**Background**

Food and drink packers stack cases on pallets around the clock. They run the machines and pay for the repairs themselves, with their own fitters and a small spares store. They need a palletizing robot arm that comes with its own stand and a case gripper. The control cabinet is supplied separately.

**Goals**

- Carry 180 kg, gripper included, at 3,200 mm from the swing axis, and serve stations all round.
- Pick, place and return within 8 s.
- Keep the load level throughout.
- Take rows of four cases: 10 kg each, 250 mm wide, 650 mm long, 250 mm high, side by side at 264 mm pitch. The top and one end of each case are free.
- With the gripper centred 2 m from the swing axis, handle cases whose tops lie anywhere from 0.6 to 2.4 m above the floor.

**Constraints**

- Volume: 400 a year.
- Price aim: about €60,000 without the cabinet.
- Arm, stand and gripper together: 2,700 kg at most.
- Floor area of the stand: 2.4 × 1.8 m at most, anchored to concrete.
- The arm without its stand must be movable by a truck with forks 100 × 50 mm, set up to 1.6 m apart.
- Other grippers must fit: tool face to ISO 9409-1-160-6-M10.
- Supplies: 400 V three-phase from the cabinet, air at 6 bar.
- Dust and hose-down: IP65.
- The maker is a mid-sized machine builder with machining, welding, sheet-metal, painting and assembly shops. It buys from foundries, forges, gear cutters, moulders, rubber firms and makers of drives and pneumatics.

**Design reasoning**

**What the load asks of the arm**

With the arm stretched out level, the payload hangs 2.6 m beyond the shoulder as the shoulder drive feels it: 180 × 9.81 × 2.6 = 4.6 kN m. The arm's own weight brings this to about 9.4 kN m by estimate. The elbow carries payload and wrist at 1.35 m and the forearm's own weight, about 3.3 kN m. Swinging is a matter of inertia: the payload alone is 180 × 3.2² = 1,840 kg m², and the arm raises that to roughly 3,100.

**Four driven axes and a level wrist**

A gantry would need columns outside the work area, far beyond the permitted floor area. A six-axis arm could tilt cases, which nobody asks for, and adds drives to buy and repair.

That leaves swing, shoulder, elbow and tool rotation, with a wrist that stays level. A motor could level it, but a set like the tool axis's weighs about 18 kg and would add 18 × 9.81 × 2.6 = 460 N m at the shoulder. Two parallelograms do it without a drive. A rear link holds a bell crank level at the elbow, and a tie rod passes that angle to the wrist.

The lengths are 350 mm from swing axis to shoulder, 1,250 for the upper arm, 1,350 for the forearm and 250 from wrist to tool: 3,200 in all.

**How high to stand**

The cups hang 602 mm below the wrist pivot. With the gripper 2 m out, an arm bolted to the floor would lift them to only 1.83 m. A pedestal 1,620 mm high moves the range to 0.43–3.45 m. That covers the stack and leaves room to lift a case over it.

The pedestal is welded from 203 mm square tube. Its legs stand straight, so the feet cover only 2.12 × 1.60 m.

**Keeping the parallelogram off its dead points**

The front levers are 480 mm long and point 37° above level. If the forearm lined up with them, the tie rod's force would have no bound. The levelling moment is about 0.75 kN m, with an allowance for acceleration. At 17° from the dead point the rod sees 0.75 / (0.48 × sin 17°) = 5.3 kN.

The controller therefore keeps the forearm between 19° above and 120° below level. Two buffers on the bell crank back this up one degree later. They belong there because the crank stays level, so they limit shoulder and elbow together. Buffers on the elbow alone could not.

**Torque at each axis**

| Axis | Ratio | Motor gives, standstill / peak | Reducer rating | Top speed |
|---|---|---|---|---|
| Swing | 196 | 4.2 / 12.0 kN m | 4.9 kN m | 105°/s |
| Shoulder | 208 | 4.5 / 13.3 kN m | 7.0 kN m | 95°/s |
| Elbow | 196 | 4.2 / 12.2 kN m | 4.9 kN m | 95°/s |
| Tool | 80 | 0.54 / 1.65 kN m | 0.78 kN m | 300°/s |

The swing motor turns at 17.5 × 196 = 3,430 rpm at full speed, under its limit of 3,500. The first three axes share one motor, so the plant stocks one spare for them.

The bought cycloidal reducers also serve as the joints' main bearings. The swing reducer is hollow, so the cables rise through a 114 mm bore on the axis.

**Taking weight off the shoulder**

The static 9.4 kN m exceeds both the shoulder motor's rating and its reducer's. A larger drive would cost more and break the common motor size. Instead, a gas-loaded oil cylinder pulls on a pin 180 mm from the shoulder axis. Bore 63 and rod 36 leave 2,100 mm²; at 170 bar that is 35.7 kN. With the arm level its lever is 175 mm, which gives 6.2 kN m and leaves about 3.2 for the motor. As the arm rises the gas expands and the pull drops, so the accumulators' precharge, not set yet, must be worked out to keep the motor within 4.5 in every pose.

If the gas is lost, the motor's 50 N m brake still holds 50 × 208 = 10.4 kN m. That is only 1.1 times the load and can barely stop a moving arm, so the shared motor needs a stronger brake, sized for a stop at full load without gas and checked against the reducers' shock limits. That need is still missed, as the model has the 50 N m brake; the brake and the crank check below hold up its release. The pull tilts the cylinder's overhung pins slightly, so its eyes run on self-aligning roller bearings.

**Castings for the arm, iron for the foot**

At 400 a year, patterns for sand castings pay for themselves, while metal dies of this size would not. Welded arms would need long jig work for their curved walls and bearing seats.

The upper arm, forearm, bell crank, rear link and wrist are heat-treated A356 aluminium. They weigh about 200 kg together by estimate; in iron they would add some 330 kg and take the machine past 2,700. A carbon-fibre forearm would be lighter still, but its moulds, lay-up and bonded inserts don't suit the price aim.

- The upper arm has 22 mm flanks, 20 mm cross ribs and a closed, lens-shaped box in the middle against twist.
- The forearm's wall is 10 mm and grows to 22 at the hub, where the swing's side moment enters.
- Base and carousel are ductile iron. Weight there costs no shoulder torque, and they carry the swing's and shoulder's reducer seats and stops.
- The tie rod is steel tube, 44.45 × 3.175 mm. At its cross-pin hole, 5.3 kN over 361 mm² is 15 MPa.

Pins and the tool flange are 42CrMo4. Plates are laser-cut and caps are turned, as neither shape justifies tooling at this volume.

**More than one turn at the base**

The swing axis covers ±185°, so a fixed stop would be in the way. A dog on the carousel pushes a buffer along on a loose ring, until the buffer lands on a fork cast into the base.

**Holding four cases**

Each case hangs on four 50 mm cups with their own ejector. At 0.5 bar of vacuum a cup holds 98 N, so four hold 393 N against a weight of 98 N. A finger with a 78 mm cup steadies the end of each case. Separate ejectors mean that one leaking case does not drop the others.

**Cables and hoses**

Power, signals and air enter a closed junction box in the base. The harness lies loose through the swing axis, so that its twist spreads over about 660 mm. It then follows the far side of the upper arm and the flank and underside of the forearm in clamped conduits. Air and bus reach the gripper through a rotary feed-through.

**Assembly and service**

The pedestal comes first, then base, carousel, upper arm, forearm with crank, wrist, links, balancer, gripper and harness. Each motor comes off with four screws and brings its pinion along. At shoulder and elbow the oil must be drained first and the arm propped, because the brake leaves with the motor. At the shoulder a prop alone won't do: with a bare tool face the balancer's 6.2 kN m beats the level arm's 9.4 − 4.6 = 4.8 and lifts it. So once the arm is level and propped, the balancer's oil is let out through its filling valve until the gauge reads zero. The arm can then only sink, and the prop holds it. A hand pump and hose, not in the model yet, must come with the machine, to fill the balancer to 170 bar again, but only once the motor and its brake are back on and with the arm still level. The elbow has no balancer: without the payload's 180 × 9.81 × 1.35 = 2.4 kN m it still sinks with 3.3 − 2.4 = 0.9, so there the prop is enough. Gauge cartridges restore each axis's zero.

**Check against the brief**

- Reach 3,200 mm: met.
- Payload 180 kg: met for holding with the arm level and the balancer charged, within every motor's and reducer's torque rating; other poses hang on the precharge. Peak torques run up to 2.5 times the reducer ratings. The supplier must confirm them and the side moments on the reducers' bearings, and both are to be tested.
- Stations all round: met, 370° of swing.
- Cycle of 8 s: to be tested; the planned moves add up to 6.7 s.
- Running round the clock: not shown. The motors' effective torque over the cycle and the life of reducers, bearings and castings are still to be calculated.
- Level load: met by the linkage, between the forearm's limits.
- Case tops from 0.6 to 2.4 m, at 2 m: met, 0.43 to 3.45 m. Farther out the low end rises, to 0.65 m at 2.6 m.
- Rows of four cases: met on static holding force; grip at full acceleration to be tested.
- Mass 2,700 kg: 2,310 budgeted and about 2,440 estimated from the pieces; to be weighed.
- Floor area: met, 2.12 × 1.60 m. Each foot has four anchor holes; the pull on the anchors in a full-load stop has to be worked out.
- Forks: met for size. The pockets are 139 × 63 mm inside, and their screw heads leave 127 mm for the 100 mm fork. Tube 25 mm narrower would leave only 102, too tight to drive into. The pockets lie at 1,408 mm centres, within the truck's 1.6 m. A lifting pose that keeps the arm's weight over the 400 mm long pockets must be set before release.
- Tool face: met, six M10 on a 160 mm circle round a 100 mm pilot.
- 400 V and 6 bar: met, as motors, ejectors and cylinders are made for them. Brakes, resolver board and gripper also need 24 V from the cabinet, which the buyer has yet to confirm.
- IP65: to be tested.
- Price: not costed; parts and hours must first be added up against the €60,000. Sand castings, the aluminium forearm, the passive wrist and the shared motor serve it.

The weakest case is a full-torque hit on the crank's buffers: the shoulder's 13.3 kN m / 0.227 m = 59 kN. That is a crash load, after which the buffer is replaced and crank and pins are inspected. Speed adds to it, so crank, pins and rear link must be worked out to survive a full-speed hit without dropping the load; the model's are not yet proven for it. The first castings need X-rays at the foot of the carousel's post for the rear link and at the forearm's flank, where small voids may remain.

design.py (build123d, millimetres) builds the pieces and their assembly, and ends with product, the parts list, where each made piece names the folder of its shop programs. Its other words: bodies: what moves as one, the first standing still; joins: how the copies of a body hold; joints: a tree, each at 0 in the pose drawn; stops: copies that meet at the end of a range; loops: pins that close a linkage; couples: gears, screws, belts and cables; followers: pushed along until they touch; order: each copy with the way it comes from, and how far; show: about six seconds of the product at work; stands: false if it is held, hung or bolted down; mounted: what a wall, door or bench holds; pushed: stays until it is moved on; yearly: how many are made in a year; spec: the ratings, loads, sizes and flows of such a product; drives: what moves each axis; tools: tool points with their payload; harnesses: wires and cables with their ends, holds and runs, cut to length. Part 1 of 5:

FILE: design.py
"""Four-axis palletizing robot, 180 kg at 3200 mm reach, on a welded pedestal, with a vacuum case gripper."""

import math
from bisect import bisect
from collections import defaultdict
from contextlib import contextmanager
from functools import cache
from itertools import accumulate
from typing import NamedTuple

from build123d import *


# ======================================================================================================================
# Words for faces, patterns and machined features
# ======================================================================================================================


def up(z, x=0, y=0):
    return Plane((x, y, z), (1, 0, 0), (0, 0, 1))


def down(z, x=0, y=0):
    return Plane((x, y, z), (1, 0, 0), (0, 0, -1))


def near(y, x=0, z=0):
    """A face that looks to the motor side of the arm; its own axes are x and z."""
    return Plane((x, y, z), (1, 0, 0), (0, -1, 0))


def far(y, x=0, z=0):
    """A face that looks to the balancer side of the arm; its own axes are x and -z."""
    return Plane((x, y, z), (1, 0, 0), (0, 1, 0))


def polar(radius, angle):
    return radius * math.cos(math.radians(angle)), radius * math.sin(math.radians(angle))


def radial(radius, angle, z):
    """A face that looks away from the z axis; its own y is up."""
    return Plane((*polar(radius, angle), z), polar(1, angle + 90), polar(1, angle))


def spun(plane, angle):
    return Plane(plane.location * Rot(0, 0, angle))


def circle_of(count, pitch_d, start=0):
    return [polar(pitch_d / 2, start + 360 * k / count) for k in range(count)]


def grid(xs, ys):
    return [(x, y) for x in xs for y in ys]


def corners(width, height):
    return grid((-width / 2, width / 2), (-height / 2, height / 2))


def shifted(at, points):
    return [(at[0] + x, at[1] + y) for x, y in points]


CENTRE = [(0, 0)]
COARSE = {3: 0.5, 4: 0.7, 5: 0.8, 6: 1, 8: 1.25, 10: 1.5, 12: 1.75, 16: 2, 20: 2.5, 24: 3}
CLEAR = {3: 3.4, 4: 4.5, 5: 5.5, 6: 6.6, 8: 9, 10: 11, 12: 13.5, 16: 17.5, 20: 22, 24: 25}
STOCK = 3  # machining stock on cast faces
DRAFT = 1.5
LEAD_IN = 0.8  # chamfer on seats and turned edges
RAMP = 20  # degrees: the lead-in on an edge that a seal slides over
OUTSIDE, INSIDE = 1, -1
PLAY = 0.04  # comes off a spigot or a sliding shaft
GRIP = 0.04  # goes onto a pressed shaft
TIGHT = 0.03  # interference of a bought bearing ring or dowel in its seat
ALLOY_TIGHT, CRANK_TIGHT = 0.06, 0.09  # of the 80 and the 320 rings in aluminium, which outgrows them as it warms
NIP = 0.2  # a retainer lands on its bearing this much before its flange would
EDGE_BREAK = 0.3  # on the cut edges of what is too large to tumble
BASE_PIN, CLOCKING_PIN = (20, 45, 24), (10, 20, 10)  # flat-sided pins: diameter, length, pressed length
PIN_HEAD_UNDER = 0.025  # their heads are f7


class Holes(NamedTuple):
    """Holes into a face. The depth of a tapped one is its thread's; sink is a counterbore's diameter and depth."""
    plane: Plane
    at: list
    d: float
    depth: float
    kind: str = "drill"
    through: bool = False
    sink: tuple = (0, 0)
    fine: float = 0

    @property
    def pitch(self):
        return self.fine or COARSE[self.d]

    @property
    def drill_d(self):
        if self.kind == "ream":
            return round(self.d - 0.2, 1) if self.d < 13 else round(2 * self.d - 0.9) / 2
        return round(self.d - self.pitch + 0.01, 1) if self.kind == "tap" else self.d

    @property
    def drill_depth(self):
        return self.depth + (0 if self.through or self.kind == "drill" else 2 * self.pitch if self.kind == "tap" else 1)


class Seat(NamedTuple):
    """A round recess or bore below a face; cored is the diameter that is open already."""
    plane: Plane
    d: float
    depth: float
    cored: float = 0
    fit: bool = False
    is_sharp: bool = False  # a fit that lies too deep for the chamfer mill

    @property
    def lead_in(self):
        return LEAD_IN * (self.fit and not self.is_sharp)


class Pad(NamedTuple):
    """A round face that is milled flat; inside the diameter inner there is no metal."""
    plane: Plane
    d: float
    inner: float = 0
    stock: float = STOCK


class BackPad(NamedTuple):
    """A round face on the other side of a wall of that depth, milled through its bore."""
    plane: Plane
    d: float
    depth: float
    bore: float


class Spigot(NamedTuple):
    """A fitting outside diameter below a face, cut from the cast diameter."""
    plane: Plane
    d: float
    depth: float
    cast: float


class Slot(NamedTuple):
    """A straight cut with round ends along the face's own x."""
    plane: Plane
    length: float
    width: float
    depth: float


class Notch(NamedTuple):
    """A V with round ends along the face's own x; a zeroing gauge's pin rides down one flank and up the other."""
    plane: Plane
    length: float = 10
    depth: float = 2
    angle: float = 120


class Turned(NamedTuple):
    """Steps (diameter, length) from z = 0, outside and inside; grooves (z, width, root diameter, open diameter); ramps {(side, z of the edge): length}."""
    outer: list
    inner: list = []
    grooves: list = []
    ramps: dict = {}

    @property
    def length(self):
        return sum(length for _, length in self.outer)


def through(plane, at, screw, depth, sink=(0, 0)):
    return Holes(plane, at, CLEAR[screw], depth, through=True, sink=sink)


class Motor(NamedTuple):
    name: str
    flange: float
    across_corners: float
    spigot: float
    pitch_d: float
    screw: int
    length: float
    shaft: float
    shaft_length: float
    key: float
    sleeve: float
    stagger: float  # of its two sockets
    kg: tuple  # housing, stator, rotor, a bearing, brake, resolver, a socket

    @property
    def holes(self):
        return circle_of(4, self.pitch_d, 45)

    @property
    def shaft_thread(self):
        """Tapped centre, DIN 332 D."""
        return Holes(down(-self.shaft_length), CENTRE, self.screw, 2.5 * self.screw, "tap")


class Reducer(NamedTuple):
    """Two-stage cycloidal reducer along z, with its carrier's mounting face at z = 0."""
    name: str
    flange_d: float
    flange: tuple  # z of its two faces
    case_d: float
    neck: float  # how far the carrier stands out
    length: float
    case_screws: tuple  # count, pitch circle, thread
    carrier_d: float
    carrier_screws: tuple
    bore: float
    pins: tuple  # count, pitch circle, diameter
    throw: float
    cam_d: float
    discs: tuple  # z of the first, thickness of each
    module: float
    sun: int
    planet: int
    gear_width: float
    face_seal: float
    kg: tuple  # case, carrier, a crank, a disc, a bearing
    dowels: list = []  # in the carrier's face
    has_drain: bool = False  # through the carrier's face

    @property
    def case_holes(self):
        return circle_of(*self.case_screws[:2], 180 / self.case_screws[0])

    @property
    def carrier_holes(self):
        return circle_of(*self.carrier_screws[:2], 30)

    @property
    def crank_circle(self):
        return self.module * (self.sun + self.planet)


class Connector(NamedTuple):
    """A heavy-duty rectangular connector of series B, upright on the connector plate."""
    housing: str
    hood: str
    at: tuple
    length: float
    width: float = 43

    @property
    def screws(self):
        return corners(32, self.length + 10)

    @property
    def window(self):
        return self.width - 8, self.length - 8

    @property
    def gland_end(self):
        return self.length / 2 + 35


class Pivot(NamedTuple):
    """What sits in an eye: a bearing of that width on a collar of that length, the cap, and the length of the central screw."""
    bearing: str
    width: float
    collar: float
    cap: str
    screw: float

    @property
    def depth(self):
        """Of the bearing's seat, from the cap's side."""
        return EYE_GAP + EYE_WIDTH - self.collar

    @property
    def spigot(self):
        return self.depth - self.width


class Stop(NamedTuple):
    """End stops of a hinge along y: a post with a buffer on each flank, which a lug of the other link meets end on."""
    radius: float
    angle: float
    y: float
    buffer: tuple  # diameter, length, stud
    travel: tuple  # of the lugs' link against the post's
    web: tuple  # near and far y of the lugs' webs
    outlines: tuple  # of each web from its pad on, along and across the post
    inset: float = 0  # the second buffer stands so much nearer the axis

    @property
    def radii(self):
        return self.radius, self.radius - self.inset

    def face(self, y, turn=0):
        """A near face whose own x runs out along the post, in the frame of a link that is turned so far."""
        return spun(near(y), self.angle - turn)

    def seats(self, hinge):
        middle = Pos(hinge[0], 0, hinge[1]) * self.face(self.y).location
        return [Plane(middle * flank.location) for flank in (near(-STOP_POST / 2, self.radii[0]), far(STOP_POST / 2, self.radii[1]))]

    def thread(self, hinge):
        return Holes(self.seats(hinge)[0], CENTRE, self.buffer[2], STOP_POST, "tap", True)


# ======================================================================================================================
# Sizes. The robot's own frame has axis 1 as z and the mounting face as z = 0; the arm reaches toward -x.
# ======================================================================================================================

# --- Skeleton and pose
MOUNT_HEIGHT = 1620
SHOULDER = (-350, 750)
UPPER_ARM = 1250
FOREARM = 1350
FLANGE_OUT, FLANGE_DOWN = 250, 260
REAR_LEVER = polar(530, 30)
FRONT_LEVER = polar(480, 143)
SWING, LEAN, DROP = 90, 6, 16.5  # axis 1 from its zero, upper arm from upright, forearm from level
SWING_LIMIT, LEAN_LIMITS, ELBOW_LIMITS = 185, (-39, 90), (-19, 161)
DROP_LIMITS = (-19, 120)  # of axes 2 and 3 together; they keep the front parallelogram off its dead points
OVERRUN = 1  # degrees from the controller's limits to the buffers

# --- Drives
MAIN_MOTOR = Motor("AC servomotor 400 V, 4.9 kW at 3000 rpm, 3500 rpm at most, 27 Nm at standstill, 80 Nm peak, 1.7 Nm/A, with 24 V 50 Nm brake, resolver and shaft seal", 192, 250, 180, 215, 12, 290, 32, 40, 10, 50, 17, (8, 8.5, 5, 0.25, 1.5, 0.3, 0.1))
WRIST_MOTOR = Motor("AC servomotor 400 V, 2.4 kW at 4500 rpm, 8.5 Nm at standstill, 26 Nm peak, 1.2 Nm/A, with 24 V 13 Nm brake, resolver and shaft seal", 126, 155, 110, 130, 8, 215, 24, 32, 8, 38, 0, (3.3, 2.3, 1.9, 0.2, 1, 0.3, 0.1))
REDUCERS = {
    1: Reducer("hollow cycloidal reducer 4900 Nm, 37.9:1", 520, (110, 145), 450, 18, 160, (24, 485, 12), 400, (12, 300, 20), 130, (58, 400, 12), 2, 64, (58, 22), 2.5, 66, 42, 18, 240, (44, 70, 2.8, 13, 2.8), has_drain=True),
    2: Reducer("cycloidal reducer 7000 Nm, 208:1", 395, (25, 55), 345, 8, 125, (24, 370, 12), 300, (12, 270, 16), 56, (58, 300, 9), 1.5, 54, (42, 21), 2, 17, 61, 18, 100, (25, 40, 2.5, 7.5, 1.3)),
    3: Reducer("cycloidal reducer 4900 Nm, 196:1", 325, (25, 50), 280, 8, 110, (24, 303, 10), 255, (12, 215, 16), 40, (52, 250, 8), 1.4, 42, (38, 18), 1.5, 17, 64, 15, 170, (12.4, 27, 1.4, 4.8, 0.9)),
    4: Reducer("cycloidal reducer 780 Nm, 80:1", 189, (30, 50), 158, 8, 62, (12, 174, 8), 135, (6, 84, 12), 28, (40, 135, 6), 1, 24, (22, 10), 1, 22, 44, 8, 104, (2.9, 3.7, 0.19, 0.64, 0.26), [(42, 0)]),
}
PILOT = 5  # depth of the recess that centres a carrier
CASE_PILOT = 14  # depth of the bore that centres a case
CORD, SQUEEZE, GROOVE = 3, 0.6, 4.15  # O-rings
MOTOR_SPIGOT = 4
MOTOR_SEAT = MOTOR_SPIGOT + CORD - SQUEEZE  # an O-ring lies under each motor's spigot
BULL_GEAR, PINION_1, BULL_WIDTH = 124, 24, 25
MOTOR_1_OFFSET = REDUCERS[1].module * (BULL_GEAR + PINION_1) / 2
CARRIER_1_Z, BULL_Z, MOTOR_1_Z = 120, 305, 395
GEAR_BEARING, GEAR_BEARING_Z = (150, 190, 20), 334  # 61830
MOTOR_2_Y = -45
CARRIER_3_Y, MOTOR_3_Y = 110, -20
CARRIER_4_Z, MOTOR_4_Z = -171, -121
SHAFT_SHOULDER, MOTOR_FLANGE, KEY_HEIGHT = 6, 16, 3
SOCKET_HEIGHT, SOCKET_REACH = 24, 28
PLUG = dict(d=16, kind="tap", through=True, fine=1.5)  # oil plugs and gauge cartridges, M16 x 1.5
GAUGE_PIN, GAUGE_GAP, NOTCH_LAND = 32, 1, 26  # a gauge's point below its seat; its least gap at rest to the milled land round the notch
DRAIN_R, DRAIN_ANGLE, DRAIN_D = 98, 210, 12  # the drain of axis 1, down through carrier and hub

# --- Conduit clamps, DIN 3015 group 5
CLAMP_HALF, CLAMP_LENGTH, CLAMP_WIDTH = 29, 30, 71
CLAMP_HOLES = [(0, -26), (0, 26)]

# --- Passive pivots
BEARING_BORE, BEARING_D, BEARING_WIDTH = 40, 80, 45
EYE_R, EYE_GAP, EYE_WIDTH, COLLAR, COLLAR_D, SHANK_D = 56, 4, 56, 12, 52, 45
LINK_SHANK, BALANCER_SHANK, EYE_CORE, EYE_BORE = 30, 26, 60, 68
LINK_PIVOT = Pivot("Pivot bearing", BEARING_WIDTH, COLLAR, "Pivot cap", 110)
# The balancer's pull tilts its pins, so its bearings are self-aligning and stand on the cylinder's axis
SWIVEL_WIDTH, SWIVEL_GAP, SWIVEL_STEP = 28, 0.5, 2  # the pin's throat runs in the eye's bore with that gap, which limits the swivel, and ends so far short of the bearing
SWIVEL = Pivot("Balancer bearing", SWIVEL_WIDTH, EYE_GAP + (EYE_WIDTH - SWIVEL_WIDTH) / 2, "Balancer cap", 25)
PIN_FLANGE, PIN_FLANGE_SCREWS, PIN_FLANGE_SINK = (116, 22), circle_of(8, 88, 22.5), (20, 13)  # of the balancer's overhung pins: 36 kN, and 2000 Nm at the joint
PIN_BOSS_D, PIN_BOSS_DEPTH = PIN_FLANGE[0] + 4, 46
CAP_HOLES, CAP_FLANGE, WASHER = circle_of(4, 96, 45), 8, 6
NEAR_FACE, LINK_FACE = -200, -135  # y of the two faces of crank, lug and horn

# --- Pedestal
PEDESTAL_X, PEDESTAL_Y, PEDESTAL_SHIFT = 1920, 1400, 100
BOX, BOX_WALL, BOX_CORNER = 203.2, 7.938, 16
TOP_PLATE, TOP_THICK, FOOT_PLATE, FOOT_THICK, RIB_THICK = 1150, 25.4, 400, 19.05, 12.7
GUSSET, FOOT_RIB = (250, 285), (90, 160)
BEAM_Z = MOUNT_HEIGHT - TOP_THICK - BOX / 2
LEG_LENGTH = BEAM_Z - BOX / 2 - FOOT_THICK
CROSS_BEAM_X = 450

# --- Base
BASE_TOP, BASE_TOP_R, BASE_FOOT_R, BASE_WALL, BASE_FLOOR = 296, 435, 497, 11, (96, 111)
FOOT_HALF, FOOT_CORNER, FOOT_Z, FOOT_SEAT = 510, 612, (8, 38), 36
FOOT_PADS = corners(860, 640)
BASE_BOLTS = corners(924, 590) + corners(870, 740)
BASE_DOWELS = [(385, 310), (-385, -310)]
HUB_UNDERSIDE = 85
BASE_RIB, BASE_RIB_Z, BASE_RING_R, BASE_RIBS = 24, 12, 196, (-37, 37, 90, 143, 217)  # under the floor
FORK_ANGLES, FORK_SCREWS, FORK_Z = (-45, 135), [(-80, 0), (80, 0)], 23
FORK_BOX, FORK_WALL, FORK_CORNER, FORK_LENGTH = (152.4, 76.2), 6.35, 9.5, 400
FORK_FLANGE, FORK_HEEL = (260, 15.88), (24, 76)  # a flange behind each pocket, and the buttress that it heels against
PANEL_Y, PANEL_Z, PANEL, PANEL_WINDOW = -545, 148, (500, 256), (440, 196)
PANEL_THICK = 6.35
GASKET, GASKET_GAP, SPACER_D = 6, 4, 10  # closed-cell foam, squeezed by a third down to a steel spacer on each screw
PANEL_SCREWS = grid((-236, 0, 236), (-114, 114))
CONNECTORS = MOTOR_CONNECTOR, DATA_CONNECTOR = Connector("Panel housing", "Hood", (-195, 2), 120), Connector("Data housing", "Data hood", (-140, 15), 93)  # sizes 24B and 16B
JUNCTION_DEPTH, JUNCTION_WALL, PANEL_RIM = 127, 12, 22  # the junction box behind the plate; its back wall stands clear of the stop dog
ENTRY_Z, ENTRY_RECESS, ENTRY, ENTRY_BORE, ENTRY_WINDOW, ENTRY_SCREWS = 86, 40, (120, 58, 14), 32, (86, 36), corners(103, 32)  # its only way out, a cable entry of size 16B
EARTH_POINTS, EARTH_BOSS, TOOTHED_WASHER = [(-90, 70), (90, 70)], (24, 12), 0.8  # bosses on its back wall, dressed bright and kept free of paint
BUS_SOCKET, EARTH_STUD, M8_NUT, M8_WASHER = (190, 20), (190, -55), 6.8, 1.6
MEDIA_WIDTH, MEDIA_HEIGHT, MEDIA_DEPTH, MEDIA_FLANGE, MEDIA_THICK, MEDIA_X = 210, 200, 55, 26, 2.28, 20
MEDIA_SCREWS, AIR_INLETS = corners(160, 240), [(-45, -45), (25, 30)]  # the second inlet is a spare
TUBE_D, TUBE_BORE, TUBE_SEAL_Z = 125, 114.3, 18
# Trailing stop of axis 1: the carousel's dog takes a buffer along on a ring, and squeezes it against a fork of the base
DOG_R, DOG_D, DOG_FLANGE, DOG_STEM, DOG_SPIGOT, DOG_SCREWS = 335, 70, (124, 25), 100, 10, circle_of(6, 100, 30)
DRAG_Z = 127  # the ring lies greased on this face, 1.5 clear of the reducer's case
DRAG_THICK, DRAG_R, DRAG_BUFFER = 9.53, 320, (180, 140, 76)  # the buffer's length, width and height
DRAG_SCREWS = [(0, DRAG_R + y) for y in (-45, 45)]
DRAG_SWING = round(SWING_LIMIT + OVERRUN - 180 + math.degrees(math.asin((DRAG_BUFFER[0] + DOG_D) / 2 / DOG_R)), 1)
PRONG, PRONG_GAP, PRONG_LENGTH = 20, DOG_D + 12, 130
BASE_CLAMP = spun(Plane(down(BASE_FLOOR[0] - 8, 0, -262).location * Rot(-25, 0, 0)), 90)  # it leans, to lead the conduit under the hub

# --- Carousel
DISC_R, DISC_Z, DOME_Z = 475, (305, 330), 375
RING_R, RECESS_R = 222, 178
LUG = (SHOULDER[0] + REAR_LEVER[0], SHOULDER[1] + REAR_LEVER[1])
TOWER_FAR, TOWER_TOP, TOWER_HEEL, TOWER_SLOPE, COLUMN_FRONT, COLUMN_NEAR = 110, 672, 470, 9, 306, 36
GUARD_FACE = Plane((TOWER_HEEL, -70, DISC_Z[0]), (0, 1, 0), (polar(1, TOWER_SLOPE)[0], 0, polar(1, TOWER_SLOPE)[1]))
GUARD_FACE = Plane(GUARD_FACE.location * Pos(0, 177))
GUARD, GUARD_SCREWS, GUARD_THICK = (230, 296), corners(196, 262), 3.04
BALANCER_PIVOT, BALANCER_FACE, BALANCER_CRANK = (360, 632), 230, 180
PIN_FLANGE_Y = BALANCER_FACE - PIN_FLANGE[1]
BALANCER_ANGLE = math.degrees(math.atan2(BALANCER_PIVOT[1] - SHOULDER[1], BALANCER_PIVOT[0] - SHOULDER[0]))
STOP_POST, STOP_PAD, BUFFER_STUD = 50, (18, 60), 22  # a post's thickness; a lug's pad, thick and wide
SHOULDER_STOP = Stop(285, 290, 88, (100, 80, 16), LEAN_LIMITS, (68, 108), [[(240, 160, 36), (*tail, 8), (190, 60, 8), (222, 94, -12)] for tail in ((45, 285), (-25, 290))])
DISC_CLAMP_R = 436
DISC_CLAMPS = [spun(up(DISC_Z[1], *polar(DISC_CLAMP_R, angle)), angle - 90) for angle in (-52, -88, -140, -188)]
TOP_CLAMP = far(LINK_FACE, 185, 755)
RISER_FOOT = spun(up(DISC_Z[1], -301, 328), -90)
CONSOLE_POSTS, CONSOLE_POST = [(-24, 465), (120, 465)], 245
GAUGE_1, GAUGE_2 = Plane(Rot(0, 0, 100) * up(DISC_Z[1], 429).location), near(24, SHOULDER[0], SHOULDER[1] + 245)
NOTCH_1 = Plane(Rot(0, 0, -SWING) * GAUGE_1.offset(BASE_TOP - DISC_Z[1]).location)  # its land is milled flush with the base's rim

# --- Board box
BOARD_BOX, BOARD_BOX_AT, BOARD_BOX_WALL, LID_THICK = (470, 140, 84), (-100, -405, 508), 6, 9.53
LID_SCREWS, BOX_SCREWS = corners(446, 116), [(110, 0), (200, 0)]
BOARD, BOARD_AT, BOARD_HOLES = (240, 58, 1.6), (-50, -29, 48), grid((-115, 115), (-24, 24)) + [(-21, 24), (21, 24)]
BOARD_PLUGS, PLUG_ORDER = [42 * k for k in range(-2, 3)], (4, 3, 1, 0, 2)  # the axis of each plug; 0 is the cabinet's
DATA_NETS = ("+24V", "GND", "TX+", "TX-", "RX-", "RX+")
resolver_nets = lambda axis: ("REF+", "REF-", f"SIN{axis}", "VMID", f"COS{axis}", "VMID", f"TEMP{axis}", "GND")
GLANDS = [(BOARD_AT[0] + x, 48) for x in BOARD_PLUGS]
CONSOLE_X, CONSOLE_DROP, CONSOLE_SHELF = (-190, 145), 58, 72
BRACKET_WIDTH, BRACKET_THICK, BRACKET_RADIUS = 76, 4.76, 9

# --- Upper arm, along its own z
ARM_OUTLINE = [(0, 0, 215), (430, 290, -300), (435, 1040, -300), (0, UPPER_ARM, 180), (-408, 985, -300), (-450, 262, -300)]
ARM_BACK = [(185, -230), (188, 0), (226, 280), (304, 680), (320, 900), (286, 1250), (272, 1450)]  # y, z
ARM_CRANK = (230, 960)  # z between which the ribbed face steps over
ARM_WALL, ARM_RIB, ARM_KEEL, RIB_ROOT = 22, 20, 28, 12
CHAMBER_WALL = 18  # behind the reducers
ARM_RIBS, LENS, LENS_WEB = (385, 550, 705, 850), (330, 975, 61), (440, 805, 185)
SHOULDER_FACE, ELBOW_FACE = REDUCERS[2].flange[1], CARRIER_3_Y + REDUCERS[3].flange[1]
ARM_PIN = polar(BALANCER_CRANK, BALANCER_ANGLE)
ARM_CLAMPS = [spun(far(312, 0, 395), -90), spun(far(328, 10, 850), -90)]
ARM_PLUGS = [far(181, 0, -100), far(195, 0, 100), far(293, 0, UPPER_ARM - 80), far(275, 0, UPPER_ARM + 80)]
ARM_PORTS = [Plane(far(y, x, z).location * Rot(-slope, 0, 0)) for x, y, z, slope in ((7, 285, 560, 11), (11, 307, 690, 8))]  # openings of the lens's core
ELBOW_STOP = Stop(295, 290, 100, (80, 63, 12), [limit - 90 for limit in ELBOW_LIMITS], (78, 113),
                  ([(305, 215, 8), (205, 97, 8)], [(190, 125, 36), (30, 145, 8), (130, 20, 8), (198, 69, -20)]), 35)

# --- Forearm: station, underside, top, half widths, fullness, widest line
FOREARM_PLANE = Plane((0, 0, 0), (-1, 0, 0), (0, 1, 0))
FOREARM_ROWS = [(s, low, high, -half, half, n, 0) for s, low, high, half, n in [
    (-185, -185, 185, 105, 6), (20, -184, 186, 105, 6), (130, -150, 190, 104, 6), (250, -88, 188, 99, 5), (390, -42, 175, 91, 4.5), (550, -10, 151, 82, 4),
    (750, -8, 122, 72, 4), (970, -28, 92, 61, 4), (1200, -56, 68, 48, 4), (1300, -62, 63, 43, 4.5), (FOREARM + 62, -62, 62, 42, 5)]]
FOREARM_ENDS, FOREARM_WALL, TIP_HALF = dict(start=(185, "z"), end=(62, "z")), 10, 45
HUB_WALLS = (22, 22, 22, 17, 12)  # at the first stations: the wall thickens toward the hub, which takes the side moment
FOREARM_PORTS, PORT_D, PORT_RIM = [far(82, -665, 64), far(54, -1190, 6)], 40, (80, 26)  # the core's openings, and the rim that relieves each
FOREARM_CLAMPS = [spun(far(86, -540, 66), 180), spun(down(-13, -800), 180), spun(down(-46, -1070), 180), spun(far(94, -400, 45), 90)]
CLIP_SEAT, CLIP_BORE, CLIP_RING = spun(down(-85, -272, -25), 240), 19, (0, -22, 12.5)  # holds motor 3's leads under the forearm
FOREARM_SPARE = Plane(up(181, -372).location * Rot(0, -7, 0))  # a mounting point on its back, closed by a screw
ELBOW_FOOT = spun(far(107, -186, 156), 40)
JOURNAL_D, JOURNAL_BORE, CRANK_BEARING_D, CRANK_BEARING_WIDTH, JOURNAL_END = 280, 256, 320, 20, -190
JOURNAL_SCREWS, CRANK_SCREWS, CLAMP_RING_THICK = circle_of(12, 268, 15), circle_of(12, 340, 15), 6.35
HUB_FLANGE, HUB_BORE, BACKING_D = 17, 158, 250  # the flange is clamped between backing ring and reducer
WRIST_BEARING_WIDTH = 80
GAUGE_3 = near(129, 0, -200)

# --- The forearm's stops on the bell crank: a wedge-shaped post on the crank's back carries two buffers, which two lugs of the forearm's hub meet end on
DROP_STOPS = DROP_LIMITS[1] + OVERRUN, DROP_LIMITS[0] - OVERRUN
CRANK_POST_R, CRANK_POST_ANGLE, CRANK_POST_Y = 227, 46, -92  # midway between its seats
CRANK_POST, CRANK_POST_SPLAY = 64, 15  # its thickness there; each flank is turned so far, to lay its buffer along the circle
CRANK_POST_CORNERS, CRANK_POST_ROUND, CRANK_POST_ROOT = (-26, 35), 8, 4  # the centres of its corners along a flank, their radius, and its root's
CRANK_FLANKS = {side: Pos(CRANK_POST_R, side * CRANK_POST / 2) * Rot(0, 0, side * CRANK_POST_SPLAY) for side in (-1, 1)}
CRANK_SEATS = [Plane(spun(near(CRANK_POST_Y), CRANK_POST_ANGLE).location * flank * Rot(-side * (90 + DRAFT), 0, 0)) for side, flank in CRANK_FLANKS.items()]
HUB_LUG = [(-86, 5, 5), (17, 5, 5), (4, 26, 14), (-126, 92, 5)]  # from the middle of a buffer's face: outward, and on along its axis
HUB_LUG_ROOT, HUB_LUG_WIDTH, HUB_LUG_SHIFT = 6, 64, 8  # it stands off the middle, clear of the crank retainer's screws
HUB_LUG_PLANES = [  # each lug lies flat on the steel face of its buffer when the forearm has overrun
    Plane(Rot(0, drop, 0) * seat.location * Pos(0, side * HUB_LUG_SHIFT, ELBOW_STOP.buffer[1]) * Rot(90, 0, 0)) for side, seat, drop in zip(CRANK_FLANKS, CRANK_SEATS, DROP_STOPS)
]

# --- Rear link: station, inner edge, outer edge, height of its back
LINK_PLANE = Plane((0, LINK_FACE + EYE_GAP + EYE_WIDTH / 2, 0), (0, 0, 1), (0, 1, 0))
LINK_HALF = [(20, -48, 62, 25), (90, -8, 108, 28), (180, 54, 160, 38), (350, 104, 218, 48), (520, 125, 250, 52)]
LINK_ROWS = [(s, a, b, -26, high, 4.5, 0) for s, a, b, high in [(-52, -52, 52, 25), *LINK_HALF, *[(UPPER_ARM - s, *rest) for s, *rest in LINK_HALF[::-1]], (UPPER_ARM + 52, -52, 52, 25)]]
LINK_POCKETS = [((16, 72, 13), (60, 54, 13), (112, 155, 20), (74, 170, 15)), ((122, 222, 30), (168, 385, 35)), ((183, 470, 38), (188, 578, 41))]
LINK_PANEL, LINK_PANEL_DEPTH = [(112, 185, 16), 1000, (112, UPPER_ARM - 185, 16), -1600], 5  # sunk into the near face, inside a rim

# --- Tie rod
ROD_D, ROD_WALL, ROD_END_NECK, ROD_SOCKET, ROD_PIN = 44.45, 3.175, 125, 60, 95

# --- Wrist, about its pivot
WRIST_OUTLINE = [(10, -8, 74), 1300, (FRONT_LEVER[0] + 35, FRONT_LEVER[1] - 12, 50), -700, (-243, -92, 52)]
WRIST_WINDOW = [(-272, 192, 18), (-200, -4, 22), (-112, 42, 30)]
CHEEK_Y, WRIST_SEAT, WRIST_PIN_DEPTH, WRIST_PIN_HEAD = (70, 100), -52, 42, 74
SPACER_SEAT, WRIST_SIDESTEP = (50, 7), 8  # the spacer is pressed into the wrist, which passes the forearm's tip so far to one side
WRIST_CLAMP = spun(far(CHEEK_Y[1], -150, -88), 180)
# The stay stands clear of the feed-through's stator, and its fork only keeps the stator's pin from going round
STATOR_REACH, STAY_GAP, STAY_PIN, STAY_PIN_Z = 125, 5, (10, 16), -14
STAY_FACE = Plane((-FLANGE_OUT - STATOR_REACH - STAY_GAP, 0, 0), (0, -1, 0), (-1, 0, 0))
STAY_SCREWS, STAY_Z, STAY_TIE, STAY_THICK = [(0, -150), (0, -200)], (-286, 60), 30, 6.35
TOOL_HOLES, TOOL_DOWEL, TOOL_PILOT = circle_of(6, 160, 30), [(80, 0)], 100  # ISO 9409-1-160-6-M10

# --- Balancer, along its own z from the rear pivot
BALANCER_NECK, STUD, STUD_PITCH, STUD_LENGTH = 90, 24, 2, 28
BARREL_D, BARREL_BORE, BARREL_Z = 82.55, 63, (85, 380)
BOTTOM_D, BOTTOM_BACK, BOTTOM_THREAD = 120, 63, 20
PISTON_ROD_D, PISTON_ROD_LENGTH, PISTON_LENGTH, HEAD_THICK, BARREL_SPIGOT = 36, 332, 40, 54, 17
SEAL_RAMP, O_RING_RAMP = 5, 3
BARREL_SCREWS, ACCUMULATORS = circle_of(4, 100, 45), circle_of(2, 184)
DRUM_BORE, DRUM_THICK, DRUM_Z, DRUM_WINDOW = 276, 1.52, (-225, 432), (130, 56)  # window: length, degrees
DRUM_SCREW_Z, DRUM_SCREW_ANGLES = 420, (45, 135, 225, 315)
DRUM_RING_Z, DRUM_PLATE, DRUM_EARS = -84, 9.53, circle_of(4, 304, 45)

# --- Gripper, from the tool face down
UNION_LENGTH, ADAPTOR_THICK, POST_D, POST_LENGTH = 50, 20, 38.1, 164
POSTS = circle_of(4, 210, 45)
GRIPPER_PLATE = (1060, 700, 15.88)
PLATE_TOP = -UNION_LENGTH - ADAPTOR_THICK - POST_LENGTH
LANES = [264 * (k - 1.5) for k in range(4)]  # one for each case
LANE_CUPS, EJECTOR_Y, FINGER_EJECTOR, FINGER_HOSE = grid((-45, 45), (-130, 190)), -270, (0, 230), (-55, 320)
EJECTOR_SCREWS, VALVE_AT, VALVE_SCREWS = [(-38, 0), (38, 0)], (490, -110), [(0, -112), (0, 112)]
FINGER_Y, FINGER_BAR, FINGER_LEVER, FINGER_DROP, FINGER_CUP = 400, (44.45, 25.4), 95, 335, 285
FORK_BAR, FORK_REACH, FORK_HOLES = (69.85, 38.1), (-105, 18), [(-20, -88), (20, -66)]
STAND_BAR, STAND_HOLES, CYLINDER_LENGTH, STROKE = (38.1, 22.225), [(-11, 0), (11, 0)], 240, (-50, 0)
SENSORS, SENSOR_TOP = [(-490, -280), (-490, -110)], 30
# Hoses and cables are tied down to screwed saddles, and the fingers' hoses pass the plate in grommets
SADDLE, SADDLE_FLOOR, HOSE_D, HOSE_HOLE = (16, 22, 10), 2.5, 6, 16
AIR_TIES, SENSOR_TIES, SWITCH_TIE = grid([334 - 132 * k for k in range(6)], [-190]), grid((-210, -120, -30, 102, 234, 380), [-318]), (-290, -290)
FINGER_TIES = grid((-110, -235, -360), [255]), grid((110, 250), [255])
LANE_TIES, MIDDLE_TIES, FEELER_TIE, CYLINDER_TIE = grid([0], (-120, -25, 70)), grid([0], (-100, 10, 120)), (-468, -205), (490, 80)

ROBOT = Pos(0, 0, MOUNT_HEIGHT)
ARM = ROBOT * Pos(SHOULDER[0], 0, SHOULDER[1]) * Rot(0, -LEAN, 0)
CRANK = Pos((ARM * Pos(0, 0, UPPER_ARM)).position)
FORE = CRANK * Rot(0, -DROP, 0)
WRIST = Pos((FORE * Pos(-FOREARM, 0, 0)).position)
TOOL = WRIST * Pos(-FLANGE_OUT, 0, -FLANGE_DOWN)
LINK = ROBOT * Pos(LUG[0], 0, LUG[1]) * Rot(0, -LEAN, 0)
ROD = CRANK * Pos(FRONT_LEVER[0], NEAR_FACE - EYE_GAP - EYE_WIDTH / 2, FRONT_LEVER[1]) * Rot(0, -DROP, 0)
BALANCER_Y = BALANCER_FACE + EYE_GAP + EYE_WIDTH / 2
REAR_EYE = (ROBOT * Pos(BALANCER_PIVOT[0], BALANCER_Y, BALANCER_PIVOT[1])).position
ROD_EYE = (ARM * Pos(ARM_PIN[0], BALANCER_Y, ARM_PIN[1])).position
BALANCER = Plane(REAR_EYE, Vector(0, 1, 0).cross(ROD_EYE - REAR_EYE), ROD_EYE - REAR_EYE).location
BALANCER_LENGTH = (ROD_EYE - REAR_EYE).length

# ======================================================================================================================
# Modelling helpers
# ======================================================================================================================


def rib(x, y0, y1, z0, z1, n, mid, slope, side):
    """The outline across X at x: y0 to y1 wide at height mid, z0 to z1 high. n: 2 an ellipse, 3 full, 6 nearly square; (above, below) if they differ. Both halves lean in from mid by slope, the draft."""
    y, half, edges = (y0 + y1) / 2, (y1 - y0) / 2, []
    for high, power in zip((z1 - mid, z0 - mid), n if isinstance(n, tuple) else (n, n)):
        if abs(high) < 1e-6:
            edges.append(Edge.make_line((x, y1, mid), (x, y0, mid)))
            continue
        lean = min(slope * abs(high), 0.6 * half)
        turns = [k * math.pi / 400 for k in range(401)]
        rise = [abs(math.sin(t)) ** (2 / power) if 0 < k < 400 else 0 for k, t in enumerate(turns)]
        fine = [Vector(x, y + (half - lean * r) * math.copysign(abs(math.cos(t)) ** (2 / power), math.cos(t)), mid + high * r) for t, r in zip(turns, rise)]
        run = [0, *accumulate((b - a).length for a, b in zip(fine, fine[1:]))]
        spots = [(bisect(run, s := run[-1] * k / 12) - 1, s) for k in range(1, 12)]
        points = [fine[0], *(fine[i] + (fine[i + 1] - fine[i]) * ((s - run[i]) / (run[i + 1] - run[i])) for i, s in spots), fine[-1]]
        ways = [Vector(0, -lean, way * high).normalized() * (run[-1] / 12) for way in (1, -1)]
        edges.append(Edge.make_spline(points, ways, parameters=list(range(13)), scale=False))
    return Wire([edges[side < 0], Edge.make_line((x, y0, mid), (x, y1, mid))] if side else edges)


def rounded(s, depth, how):
    """Rows that close the end s over depth: a "dome", a barrel about "y" or "z" (which narrows at its tip, for draft), or "flat" with an edge of that radius."""
    x, y0, y1, z0, z1, n, mid = s
    y, out = (y0 + y1) / 2, []
    for f in (0.12, 0.2, 0.3, 0.4, 0.5, 0.6, 0.7, 0.8, 0.87, 0.93, 0.97, 0.99, 1):
        fy, fz = {"dome": (f, f), "y": (1, f), "z": (f, 1 - (1 - f) ** 4 * 1.3), "flat": (1, 1)}[how]
        edge = abs(depth) * (1 - f) * (how == "flat")
        out.append((x + depth * (1 - math.sqrt(1 - f * f)), y + (y0 - y) * fy + edge, y + (y1 - y) * fy - edge, mid + (z0 - mid) * fz + edge, mid + (z1 - mid) * fz - edge, n, mid))
    return out


def even(rows):
    """Rows at even steps, on curves that pass through the given ones and never overshoot them: a loft through uneven sections bulges."""
    flat = [(*r[:5], *(r[5] if isinstance(r[5], tuple) else (r[5], r[5])), r[6]) for r in rows]
    steps = [math.hypot(b[0] - a[0], max(abs(v - u) for u, v in zip(a[1:5], b[1:5]))) for a, b in zip(flat, flat[1:])]
    rates = [[(v - u) / h for u, v in zip(a, b)] for a, b, h in zip(flat, flat[1:], steps)]
    slopes = [rates[0], *([2 * p * q / (p + q) if p * q > 0 else 0 for p, q in zip(a, b)] for a, b in zip(rates, rates[1:])), rates[-1]]
    out, count = [], min(max(round(sum(steps) / 15), 20), 56)
    for i in range(count):
        s, k = i * sum(steps) / (count - 1), 0
        while k < len(steps) - 1 and s > steps[k]:
            s, k = s - steps[k], k + 1
        t, h = s / steps[k], steps[k]
        r = [(1 + 2 * t) * (1 - t) ** 2 * a + t * (1 - t) ** 2 * h * p + t * t * (3 - 2 * t) * b + t * t * (t - 1) * h * q for a, b, p, q in zip(flat[k], flat[k + 1], slopes[k], slopes[k + 1])]
        out.append((*r[:5], (r[5], r[6]), r[7]))
    return out


def laid(rows, wall, start, end, past):
    rows = [(*r[:5], r[5] if len(r) > 5 else 2.5, r[6] if len(r) > 6 else (r[3] + r[4]) / 2) for r in rows]
    if wall:
        slope = lambda k, i: (rows[min(k + 1, len(rows) - 1)][i] - rows[max(k - 1, 0)][i]) / (rows[min(k + 1, len(rows) - 1)][0] - rows[max(k - 1, 0)][0])
        rows = [(r[0], *(r[i] + wall * math.hypot(1, slope(k, i)) * (1 if i % 2 else -1) for i in range(1, 5)), *r[5:]) for k, r in enumerate(rows)]
    for way, how in ((1, start), (-1, end)):
        first, rest = (rows[0], rows[1:]) if way > 0 else (rows[-1], rows[-2::-1])
        first = (first[0] + way * (wall if how else -past * bool(wall)), *first[1:])
        rows = ((rounded(first, way * max(how[0] - wall, 1), how[1]) if how else [first]) + rest)[::way]
    return even(rows)


def lofted(rows, wall=0.0, start=None, end=None, side=0, past=1.0, draft=1.5, at=Plane.XY):
    """A smooth solid along X through rows (x, y0, y1, z0, z1, n, mid); n and mid may be left off; mid = z0 (a flat bottom) is for solid bodies with square or dome ends only.
    start, end: (depth, "dome", "y", "z" or "flat") closes that end inside the first or last x, round or with an edge radius, and the next row lies further in than depth; None cuts it square and leaves it open.
    With wall: the room inside, which runs past an open end. side: 1 or -1 gives only what lies above or below mid; a room then reaches 1 past it, so that a half shell is the one less the other. at: where X, Y and Z lie."""
    rows = [(*r[:6], r[6] - side * bool(wall)) for r in laid(rows, wall, start, end, past)]
    near = [(rows[max(k - 1, 0)], rows[min(k + 1, len(rows) - 1)]) for k in range(len(rows))]
    steep = [min(math.hypot(1, max(abs(b[1] - a[1]), abs(b[2] - a[2])) / (b[0] - a[0])), 4) for a, b in near]
    return Solid.make_loft([at * rib(*r, math.tan(math.radians(draft)) * s, side) for r, s in zip(rows, steep)])


def belt(outline, grow=0):
    """The face inside a belt led anticlockwise round circles (x, y, r); a negative r is a hollow. A bare number is an arc of that radius between its neighbours."""
    circles = []
    for k, entry in enumerate(outline):
        if not isinstance(entry, tuple):
            (ax, ay, ar), (bx, by, br) = outline[k - 1], outline[(k + 1) % len(outline)]
            span, to_a, to_b = math.hypot(bx - ax, by - ay), abs(entry - ar), abs(entry - br)
            way = math.atan2(by - ay, bx - ax) + math.copysign(math.acos((span**2 + to_a**2 - to_b**2) / (2 * span * to_a)), entry)
            entry = (ax + to_a * math.cos(way), ay + to_a * math.sin(way), entry)
        circles.append((entry[0], entry[1], entry[2] + grow))
    pairs = list(zip(circles, circles[1:] + circles[:1]))
    normals = [math.atan2(b[1] - a[1], b[0] - a[0]) - math.acos(round((a[2] - b[2]) / math.dist(a[:2], b[:2]), 11)) for a, b in pairs]
    on = lambda c, angle: Vector(c[0] + c[2] * math.cos(angle), c[1] + c[2] * math.sin(angle))
    edges = []
    for k, (a, b) in enumerate(pairs):
        sweep_angle = (normals[k] - normals[k - 1]) % math.copysign(math.tau, a[2])
        edges.append(Edge.make_three_point_arc(*(on(a, normals[k - 1] + sweep_angle * f) for f in (0, 0.5, 1))))
        if (on(a, normals[k]) - on(b, normals[k])).length > 1e-4:
            edges.append(Edge.make_line(on(a, normals[k]), on(b, normals[k])))
    return Face(Wire(edges))


def oblong(width, height, radius, x=0, y=0):
    """The corner circles of a rounded rectangle."""
    return [(x + i * (width / 2 - radius), y + j * (height / 2 - radius), radius) for i, j in ((1, -1), (1, 1), (-1, 1), (-1, -1))]


def from_behind(outline):
    """An outline in x and z, as a far face sees it."""
    return [(c[0], -c[1], c[2]) if isinstance(c, tuple) else c for c in outline[::-1]]


def slab(plane, outline, height, edge=0, draft=0):
    """A belt outline, or a circle of that diameter, raised from a plane, with its upper edge rounded."""
    face = belt(outline) if isinstance(outline, list) else Face(Wire.make_circle(outline / 2))
    with BuildPart(mode=Mode.PRIVATE) as raised:
        extrude(face, height, dir=(0, 0, 1), taper=draft)
        if edge:
            fillet(raised.faces().sort_by(Axis.Z)[-1].edges(), edge)
    return raised.part.moved(plane.location)


def contour(steps, side, ramps):
    """Points (radius, z) along turned steps, with a chamfer or a ramp on each edge that stands out."""
    points, z = [], 0
    for k, (d, length) in enumerate(steps):
        for n, edge, inward in ((k - 1, z, 1), (k + 1, z + length, -1)):
            run = rise = min(LEAD_IN, max(side * (d - steps[n][0]) / 4, 0)) if 0 <= n < len(steps) else LEAD_IN
            if (side, edge) in ramps and run:
                run, rise = ramps[side, edge], ramps[side, edge] * math.tan(math.radians(RAMP))
            points += [(d / 2 - side * rise, edge), (d / 2, edge + inward * run)][::inward] if run and d else [(d / 2, edge)]
        z += length
    return points


def spin(points, mode=Mode.ADD):
    """Revolves points (radius, z) about z."""
    revolve(Face(Wire.make_polygon([(r, 0, z) for r, z in points])), Axis.Z, mode=mode)


def ring(outer, inner, low, high, mode=Mode.ADD):
    spin([(inner / 2, low), (outer / 2, low), (outer / 2, high), (inner / 2, high)], mode)


def turn(shape):
    spin(contour(shape.outer, OUTSIDE, shape.ramps) + contour(shape.inner or [(0, shape.length)], INSIDE, shape.ramps)[::-1])
    for z, width, root, mouth in shape.grooves:
        ring(max(root, mouth), min(root, mouth), z, z + width, Mode.SUBTRACT)


def cutter(points):
    """The room that a tool of this half section (radius, z) clears."""
    return Solid.revolve(Face(Wire.make_polygon([(r, 0, z) for r, z in dict.fromkeys(points)])), 360, Axis.Z)

def machine(features):
    """Cuts the features from the part that is being built."""
    for f in features:
        if isinstance(f, Slot):
            extrude(f.plane * belt([(-f.length / 2, 0, f.width / 2), (f.length / 2, 0, f.width / 2)]), f.depth, dir=-f.plane.z_dir, mode=Mode.SUBTRACT)
            continue
        if isinstance(f, Notch):
            half = f.depth * math.tan(math.radians(f.angle / 2))
            vee = Face(Wire.make_polygon([(0, -half, 0), (0, half, 0), (0, 0, -f.depth)]))
            extrude(f.plane * vee, f.length / 2, both=True, mode=Mode.SUBTRACT, clean=False)
            end = Solid.revolve(Face(Wire.make_polygon([(0, 0, 0), (0, -half, 0), (0, 0, -f.depth)])), 180, Axis.Z)
            add([end.moved(f.plane.location * Rot(0, 0, angle) * Pos(f.length / 2, 0)) for angle in (0, 180)], mode=Mode.SUBTRACT, clean=False)
            continue
        r = f.d / 2
        if isinstance(f, Pad):
            points = [(0, 0), (r, 0), (r, f.stock + 1), (0, f.stock + 1)]
        elif isinstance(f, BackPad):
            points = [(0, -f.depth), (r, -f.depth), (r, -f.depth - STOCK - 1), (0, -f.depth - STOCK - 1)]
        elif isinstance(f, Spigot):
            points = [(r - LEAD_IN, 0), (r, -LEAD_IN), (r, -f.depth), (f.cast / 2 + 1, -f.depth), (f.cast / 2 + 1, 0)]
        elif isinstance(f, Seat):
            points = [(0, 0), (r + f.lead_in, 0), (r, -f.lead_in), (r, -f.depth), (0, -f.depth)]
        else:
            mouth = [(f.sink[0] / 2, 0), (f.sink[0] / 2, -f.sink[1]), (r, -f.sink[1])] if f.sink[0] else [(r, 0)]
            point = [(0, -f.depth)] if f.through else [(f.drill_d / 2, -f.depth), (f.drill_d / 2, -f.drill_depth), (0, -f.drill_depth - 0.3 * f.drill_d)]
            points = [(0, 0), *mouth, (r, -f.depth), *point]
        tool = cutter(points)
        add([tool.moved(f.plane.location * Pos(*at)) for at in getattr(f, "at", CENTRE)], mode=Mode.SUBTRACT, clean=False)


def machined(blank, features):
    with BuildPart() as piece:
        add(blank)
        machine(features)
    return piece.part


def turned(shape, features=()):
    with BuildPart() as piece:
        turn(shape)
        machine(features)
    return piece.part


def gear(module, teeth, phase=0):
    """Involute spur teeth, 20 degrees, 0.1 backlash; a tooth stands at the angle phase."""
    pitch = module * teeth / 2
    base, root, tip = pitch * math.cos(math.radians(20)), pitch - 1.25 * module, pitch + module
    involute = lambda r: math.tan(math.acos(min(base / r, 1))) - math.acos(min(base / r, 1))
    half = lambda r: math.degrees((math.pi * module / 2 - 0.1) / (2 * pitch) + involute(pitch) - involute(r))
    edges, step = [], 360 / teeth
    for middle in (phase + k * step for k in range(teeth)):
        at = lambda r, side: polar(r, middle + side * half(r))
        for side in (-1, 1):
            edges.append(Edge.make_three_point_arc(*(at(r, side) for r in (max(base, root), pitch, tip))))
            if base > root:
                edges.append(Edge.make_line(at(root, side), at(base, side)))
        edges += [Edge.make_line(at(tip, -1), at(tip, 1)), Edge.make_line(at(root, 1), polar(root, middle + step - half(root)))]
    return Face(Wire(edges))


def plate(outline, thickness, holes=(), windows=(), features=(), edge=0):
    """A flat piece on z = 0; holes are (diameter, places), windows are belt outlines, edge is the chamfer on all that is cut."""
    with BuildPart() as piece:
        with BuildSketch():
            add(belt(outline)) if isinstance(outline, list) else Circle(outline / 2)
            for d, places in holes:
                with Locations(*places):
                    Circle(d / 2, mode=Mode.SUBTRACT)
            for window in windows:
                add(belt(window), mode=Mode.SUBTRACT)
        extrude(amount=thickness)
        if edge:
            chamfer(piece.faces().filter_by(Plane.XY).edges(), edge)
        machine(features)
    return piece.part


class Folded(NamedTuple):
    """Sheet bent at right angles: its middle line as points (y, z), from x[0] to x[1]; holes are (diameter, leg, [(x, y or z along that leg)])."""
    line: list
    x: tuple
    thickness: float
    holes: list
    radius: float = BRACKET_RADIUS


def folded(shape):
    with BuildPart() as piece:
        with BuildSketch(Plane.YZ.offset(shape.x[0])):
            with BuildLine():
                FilletPolyline(*shape.line, radius=shape.radius + shape.thickness / 2)
            trace(line_width=shape.thickness)
        extrude(amount=shape.x[1] - shape.x[0], dir=(1, 0, 0))
        for d, leg, places in shape.holes:
            (y, z), (_, next_z) = shape.line[leg:leg + 2]
            face = up(z + shape.thickness) if z == next_z else near(y - shape.thickness)
            machine([Holes(face, places, d, 2 * shape.thickness, through=True)])
    return piece.part


def box_tube(width, height, wall, corner, length):
    """Hollow section along x, centred."""
    with BuildPart() as piece:
        with BuildSketch(Plane.YZ):
            RectangleRounded(width, height, corner)
            RectangleRounded(width - 2 * wall, height - 2 * wall, corner - wall, mode=Mode.SUBTRACT)
        extrude(amount=length / 2, both=True)
    return piece.part


def flange_seat(plane):
    """Face, press bore and bolt ring for a balancer pin."""
    return [Pad(plane, PIN_BOSS_D + 6), Seat(plane, SHANK_D, BALANCER_SHANK, fit=True), Holes(plane, PIN_FLANGE_SCREWS, 12, 30, "tap")]


def flange_boss(plane, neck):
    """The cast head under a balancer pin's flange, flared out of a neck of that diameter."""
    return cutter([(0, STOCK), (PIN_BOSS_D / 2, STOCK), (PIN_BOSS_D / 2, 8 - PIN_BOSS_DEPTH), (neck / 2 - 2, -PIN_BOSS_DEPTH - 12), (0, -PIN_BOSS_DEPTH - 12)]).moved(plane.location)


def pin_seat(plane, shank):
    """Face, press bore and thread for a link's pin."""
    return [Pad(plane, 84), Seat(plane, SHANK_D, shank, fit=True), Holes(plane.offset(-shank), CENTRE, 12, 20, "tap")]


def pin_pocket(plane, shank):
    """The seat of a pivot pin as it is cast."""
    return slab(-plane.offset(STOCK), SHANK_D - 2 * STOCK, shank, 4, 2)


def eye_seat(plane, tight=ALLOY_TIGHT, pivot=LINK_PIVOT):
    """The face, the bearing seat, its shoulder and the cap's threads of an eye, from the cap's side; a swivel's eye is bored through."""
    bored = EYE_WIDTH + 1 if pivot is SWIVEL else pivot.depth + 2
    return [Pad(plane, 2 * EYE_R + 6), Seat(plane, EYE_BORE, bored, EYE_CORE), Seat(plane, BEARING_D - tight, pivot.depth, EYE_BORE, True), Holes(plane, CAP_HOLES, 6, 14, "tap")]


def case_seat(plane, reducer, pad):
    """Face, pilot bore and bolt ring for a reducer's case."""
    screw = reducer.case_screws[2]
    cored = reducer.case_d - 2 * STOCK
    return [Pad(plane, pad, cored), Seat(plane, reducer.case_d, CASE_PILOT + 2, cored, True), Holes(plane, reducer.case_holes, screw, 2 * screw + 4, "tap")]


def gauge_seat(plane, sunk=0):
    return Holes(plane.offset(sunk), CENTRE, depth=26 + sunk, sink=(30 if sunk else 0, sunk), **PLUG)


def zero_notch(land):
    return [Pad(land, NOTCH_LAND + 4), Notch(land)]


def notch_boss(land):
    return slab(land.offset(-16), NOTCH_LAND, 16 + STOCK)


def clamp_seat(plane):
    return Holes(plane, CLAMP_HOLES, 6, 16, "tap")


def stop_lugs(stop):
    """A pad on a web for each buffer; it lies flat on the buffer's steel face when the link has overrun."""
    (d, length, _), (thick, wide), (low, high), lugs = stop.buffer, STOP_PAD, stop.web, []
    middle = STOP_POST / 2 + length + thick / 2
    for side, radius, limit, outline in zip((-1, 1), stop.radii, stop.travel[::-1], stop.outlines):
        turn = limit - side * OVERRUN
        web = [(x, side * y, r) for x, y, r in [(radius + wide / 2 - 10, middle, thick / 2 - 1), *outline][::side]]
        lugs += [slab(stop.face(stop.y + wide / 2, turn), oblong(wide, thick, 4, radius, side * middle), wide), slab(stop.face(high, turn), web, high - low)]
    return lugs


# ======================================================================================================================
# The cast links. Each is its casting, with stock on its pads, less its machined features.
# The small fillets that the pattern maker wipes into inside corners are left out
# ======================================================================================================================

# --- Base
FOOT_CUT = FOOT_CORNER * math.sqrt(2) - FOOT_HALF  # where a side of the foot meets its cut corner
PANEL_FACE, DRAIN_1 = near(PANEL_Y, 0, PANEL_Z), down(HUB_UNDERSIDE, *polar(DRAIN_R, DRAIN_ANGLE))
JUNCTION_BACK = PANEL_FACE.offset(-JUNCTION_DEPTH)
ENTRY_FACE, EARTH_FACE = near(JUNCTION_BACK.origin.Y + ENTRY_RECESS, 0, ENTRY_Z), JUNCTION_BACK.offset(EARTH_BOSS[1])
BASE_TOOLING = Holes(up(BASE_FLOOR[1]), corners(400, 560) + [(-340, -90), (340, -90)], 6.6, BASE_FLOOR[1] - BASE_FLOOR[0], through=True)  # they hold it on the mill, then drain the floor
BASE_CUTS = [
    *[Pad(down(0, *at), 156) for at in FOOT_PADS],
    Holes(down(0), [(x, -y) for x, y in BASE_DOWELS], 20.03, 26, "ream"),
    Pad(down(HUB_UNDERSIDE), 366, TUBE_D - 2 * STOCK),
    Pad(up(DRAG_Z), 466, TUBE_D - 2 * STOCK),
    Seat(up(DRAG_Z), REDUCERS[1].carrier_d, DRAG_Z - CARRIER_1_Z, TUBE_D - 2 * STOCK, True),
    Seat(up(CARRIER_1_Z), 139, 6, TUBE_D - 2 * STOCK),
    Seat(up(CARRIER_1_Z - 6), TUBE_D, CARRIER_1_Z - 5 - HUB_UNDERSIDE, TUBE_D - 2 * STOCK, True),
    through(up(CARRIER_1_Z), REDUCERS[1].carrier_holes, 20, CARRIER_1_Z - HUB_UNDERSIDE),
    Holes(DRAIN_1, CENTRE, depth=CARRIER_1_Z - HUB_UNDERSIDE, **PLUG),
    *zero_notch(NOTCH_1),
    through(down(0), BASE_BOLTS, 24, FOOT_Z[1]),
    *[Seat(up(FOOT_Z[1], *at), 48, FOOT_Z[1] - FOOT_SEAT) for at in BASE_BOLTS],
]
BASE_JIG_HOLES = [
    Holes(EARTH_FACE, EARTH_POINTS, 8, 13, "tap"),
    Holes(ENTRY_FACE, ENTRY_SCREWS, 5, 12, "tap"),
    Holes(PANEL_FACE, PANEL_SCREWS, 6, 12, "tap"),
    *[Holes(radial(FOOT_CORNER, angle, FORK_Z), FORK_SCREWS, 12, 26, "tap") for angle in FORK_ANGLES],
    Holes(BASE_CLAMP, CLAMP_HOLES, 6, 28, "tap", True),
]


def foot_outline(radius=30):
    side, cut = FOOT_HALF - radius, FOOT_CUT - radius * math.tan(math.pi / 8)
    return [(i * a, j * b, radius) for i, j in ((1, 1), (-1, 1), (-1, -1), (1, -1)) for a, b in [(side, cut), (cut, side)][::i * j]]


def stop_fork(side, inside):
    """Two ramped prongs that the dog passes between and the buffer lands on, with a web to the wall."""
    face, floor, top = DRAG_BUFFER[0] / 2, BASE_FLOOR[1] - 5, DRAG_Z + DRAG_THICK + DRAG_BUFFER[2]
    outward = Plane.XZ.rotated((0, 0, 180 + side * DRAG_SWING))
    with BuildPart(mode=Mode.PRIVATE) as web:
        spin([(DOG_R + PRONG_GAP / 2, floor), (inside(floor) + 5, floor), (inside(top) + 5, top), (DOG_R + PRONG_GAP / 2, top)])
        with BuildSketch(outward), Locations((side * (face + PRONG / 2), top)):
            Rectangle(PRONG, 2 * top)
        extrude(amount=BASE_FOOT_R, mode=Mode.INTERSECT)
    with BuildPart(mode=Mode.PRIVATE) as fork:
        ring(2 * (DOG_R + PRONG) + PRONG_GAP, 2 * DOG_R + PRONG_GAP, floor, top)
        ring(2 * DOG_R - PRONG_GAP, 2 * (DOG_R - PRONG) - PRONG_GAP, floor, top)
        with BuildSketch(outward):
            Polygon(*[(side * x, z) for x, z in ((face, floor), (face + PRONG_LENGTH, floor), (face + PRONG, top), (face, top))][::side], align=None)
        extrude(amount=BASE_FOOT_R, mode=Mode.INTERSECT)
        add(web.part)
    return fork.part
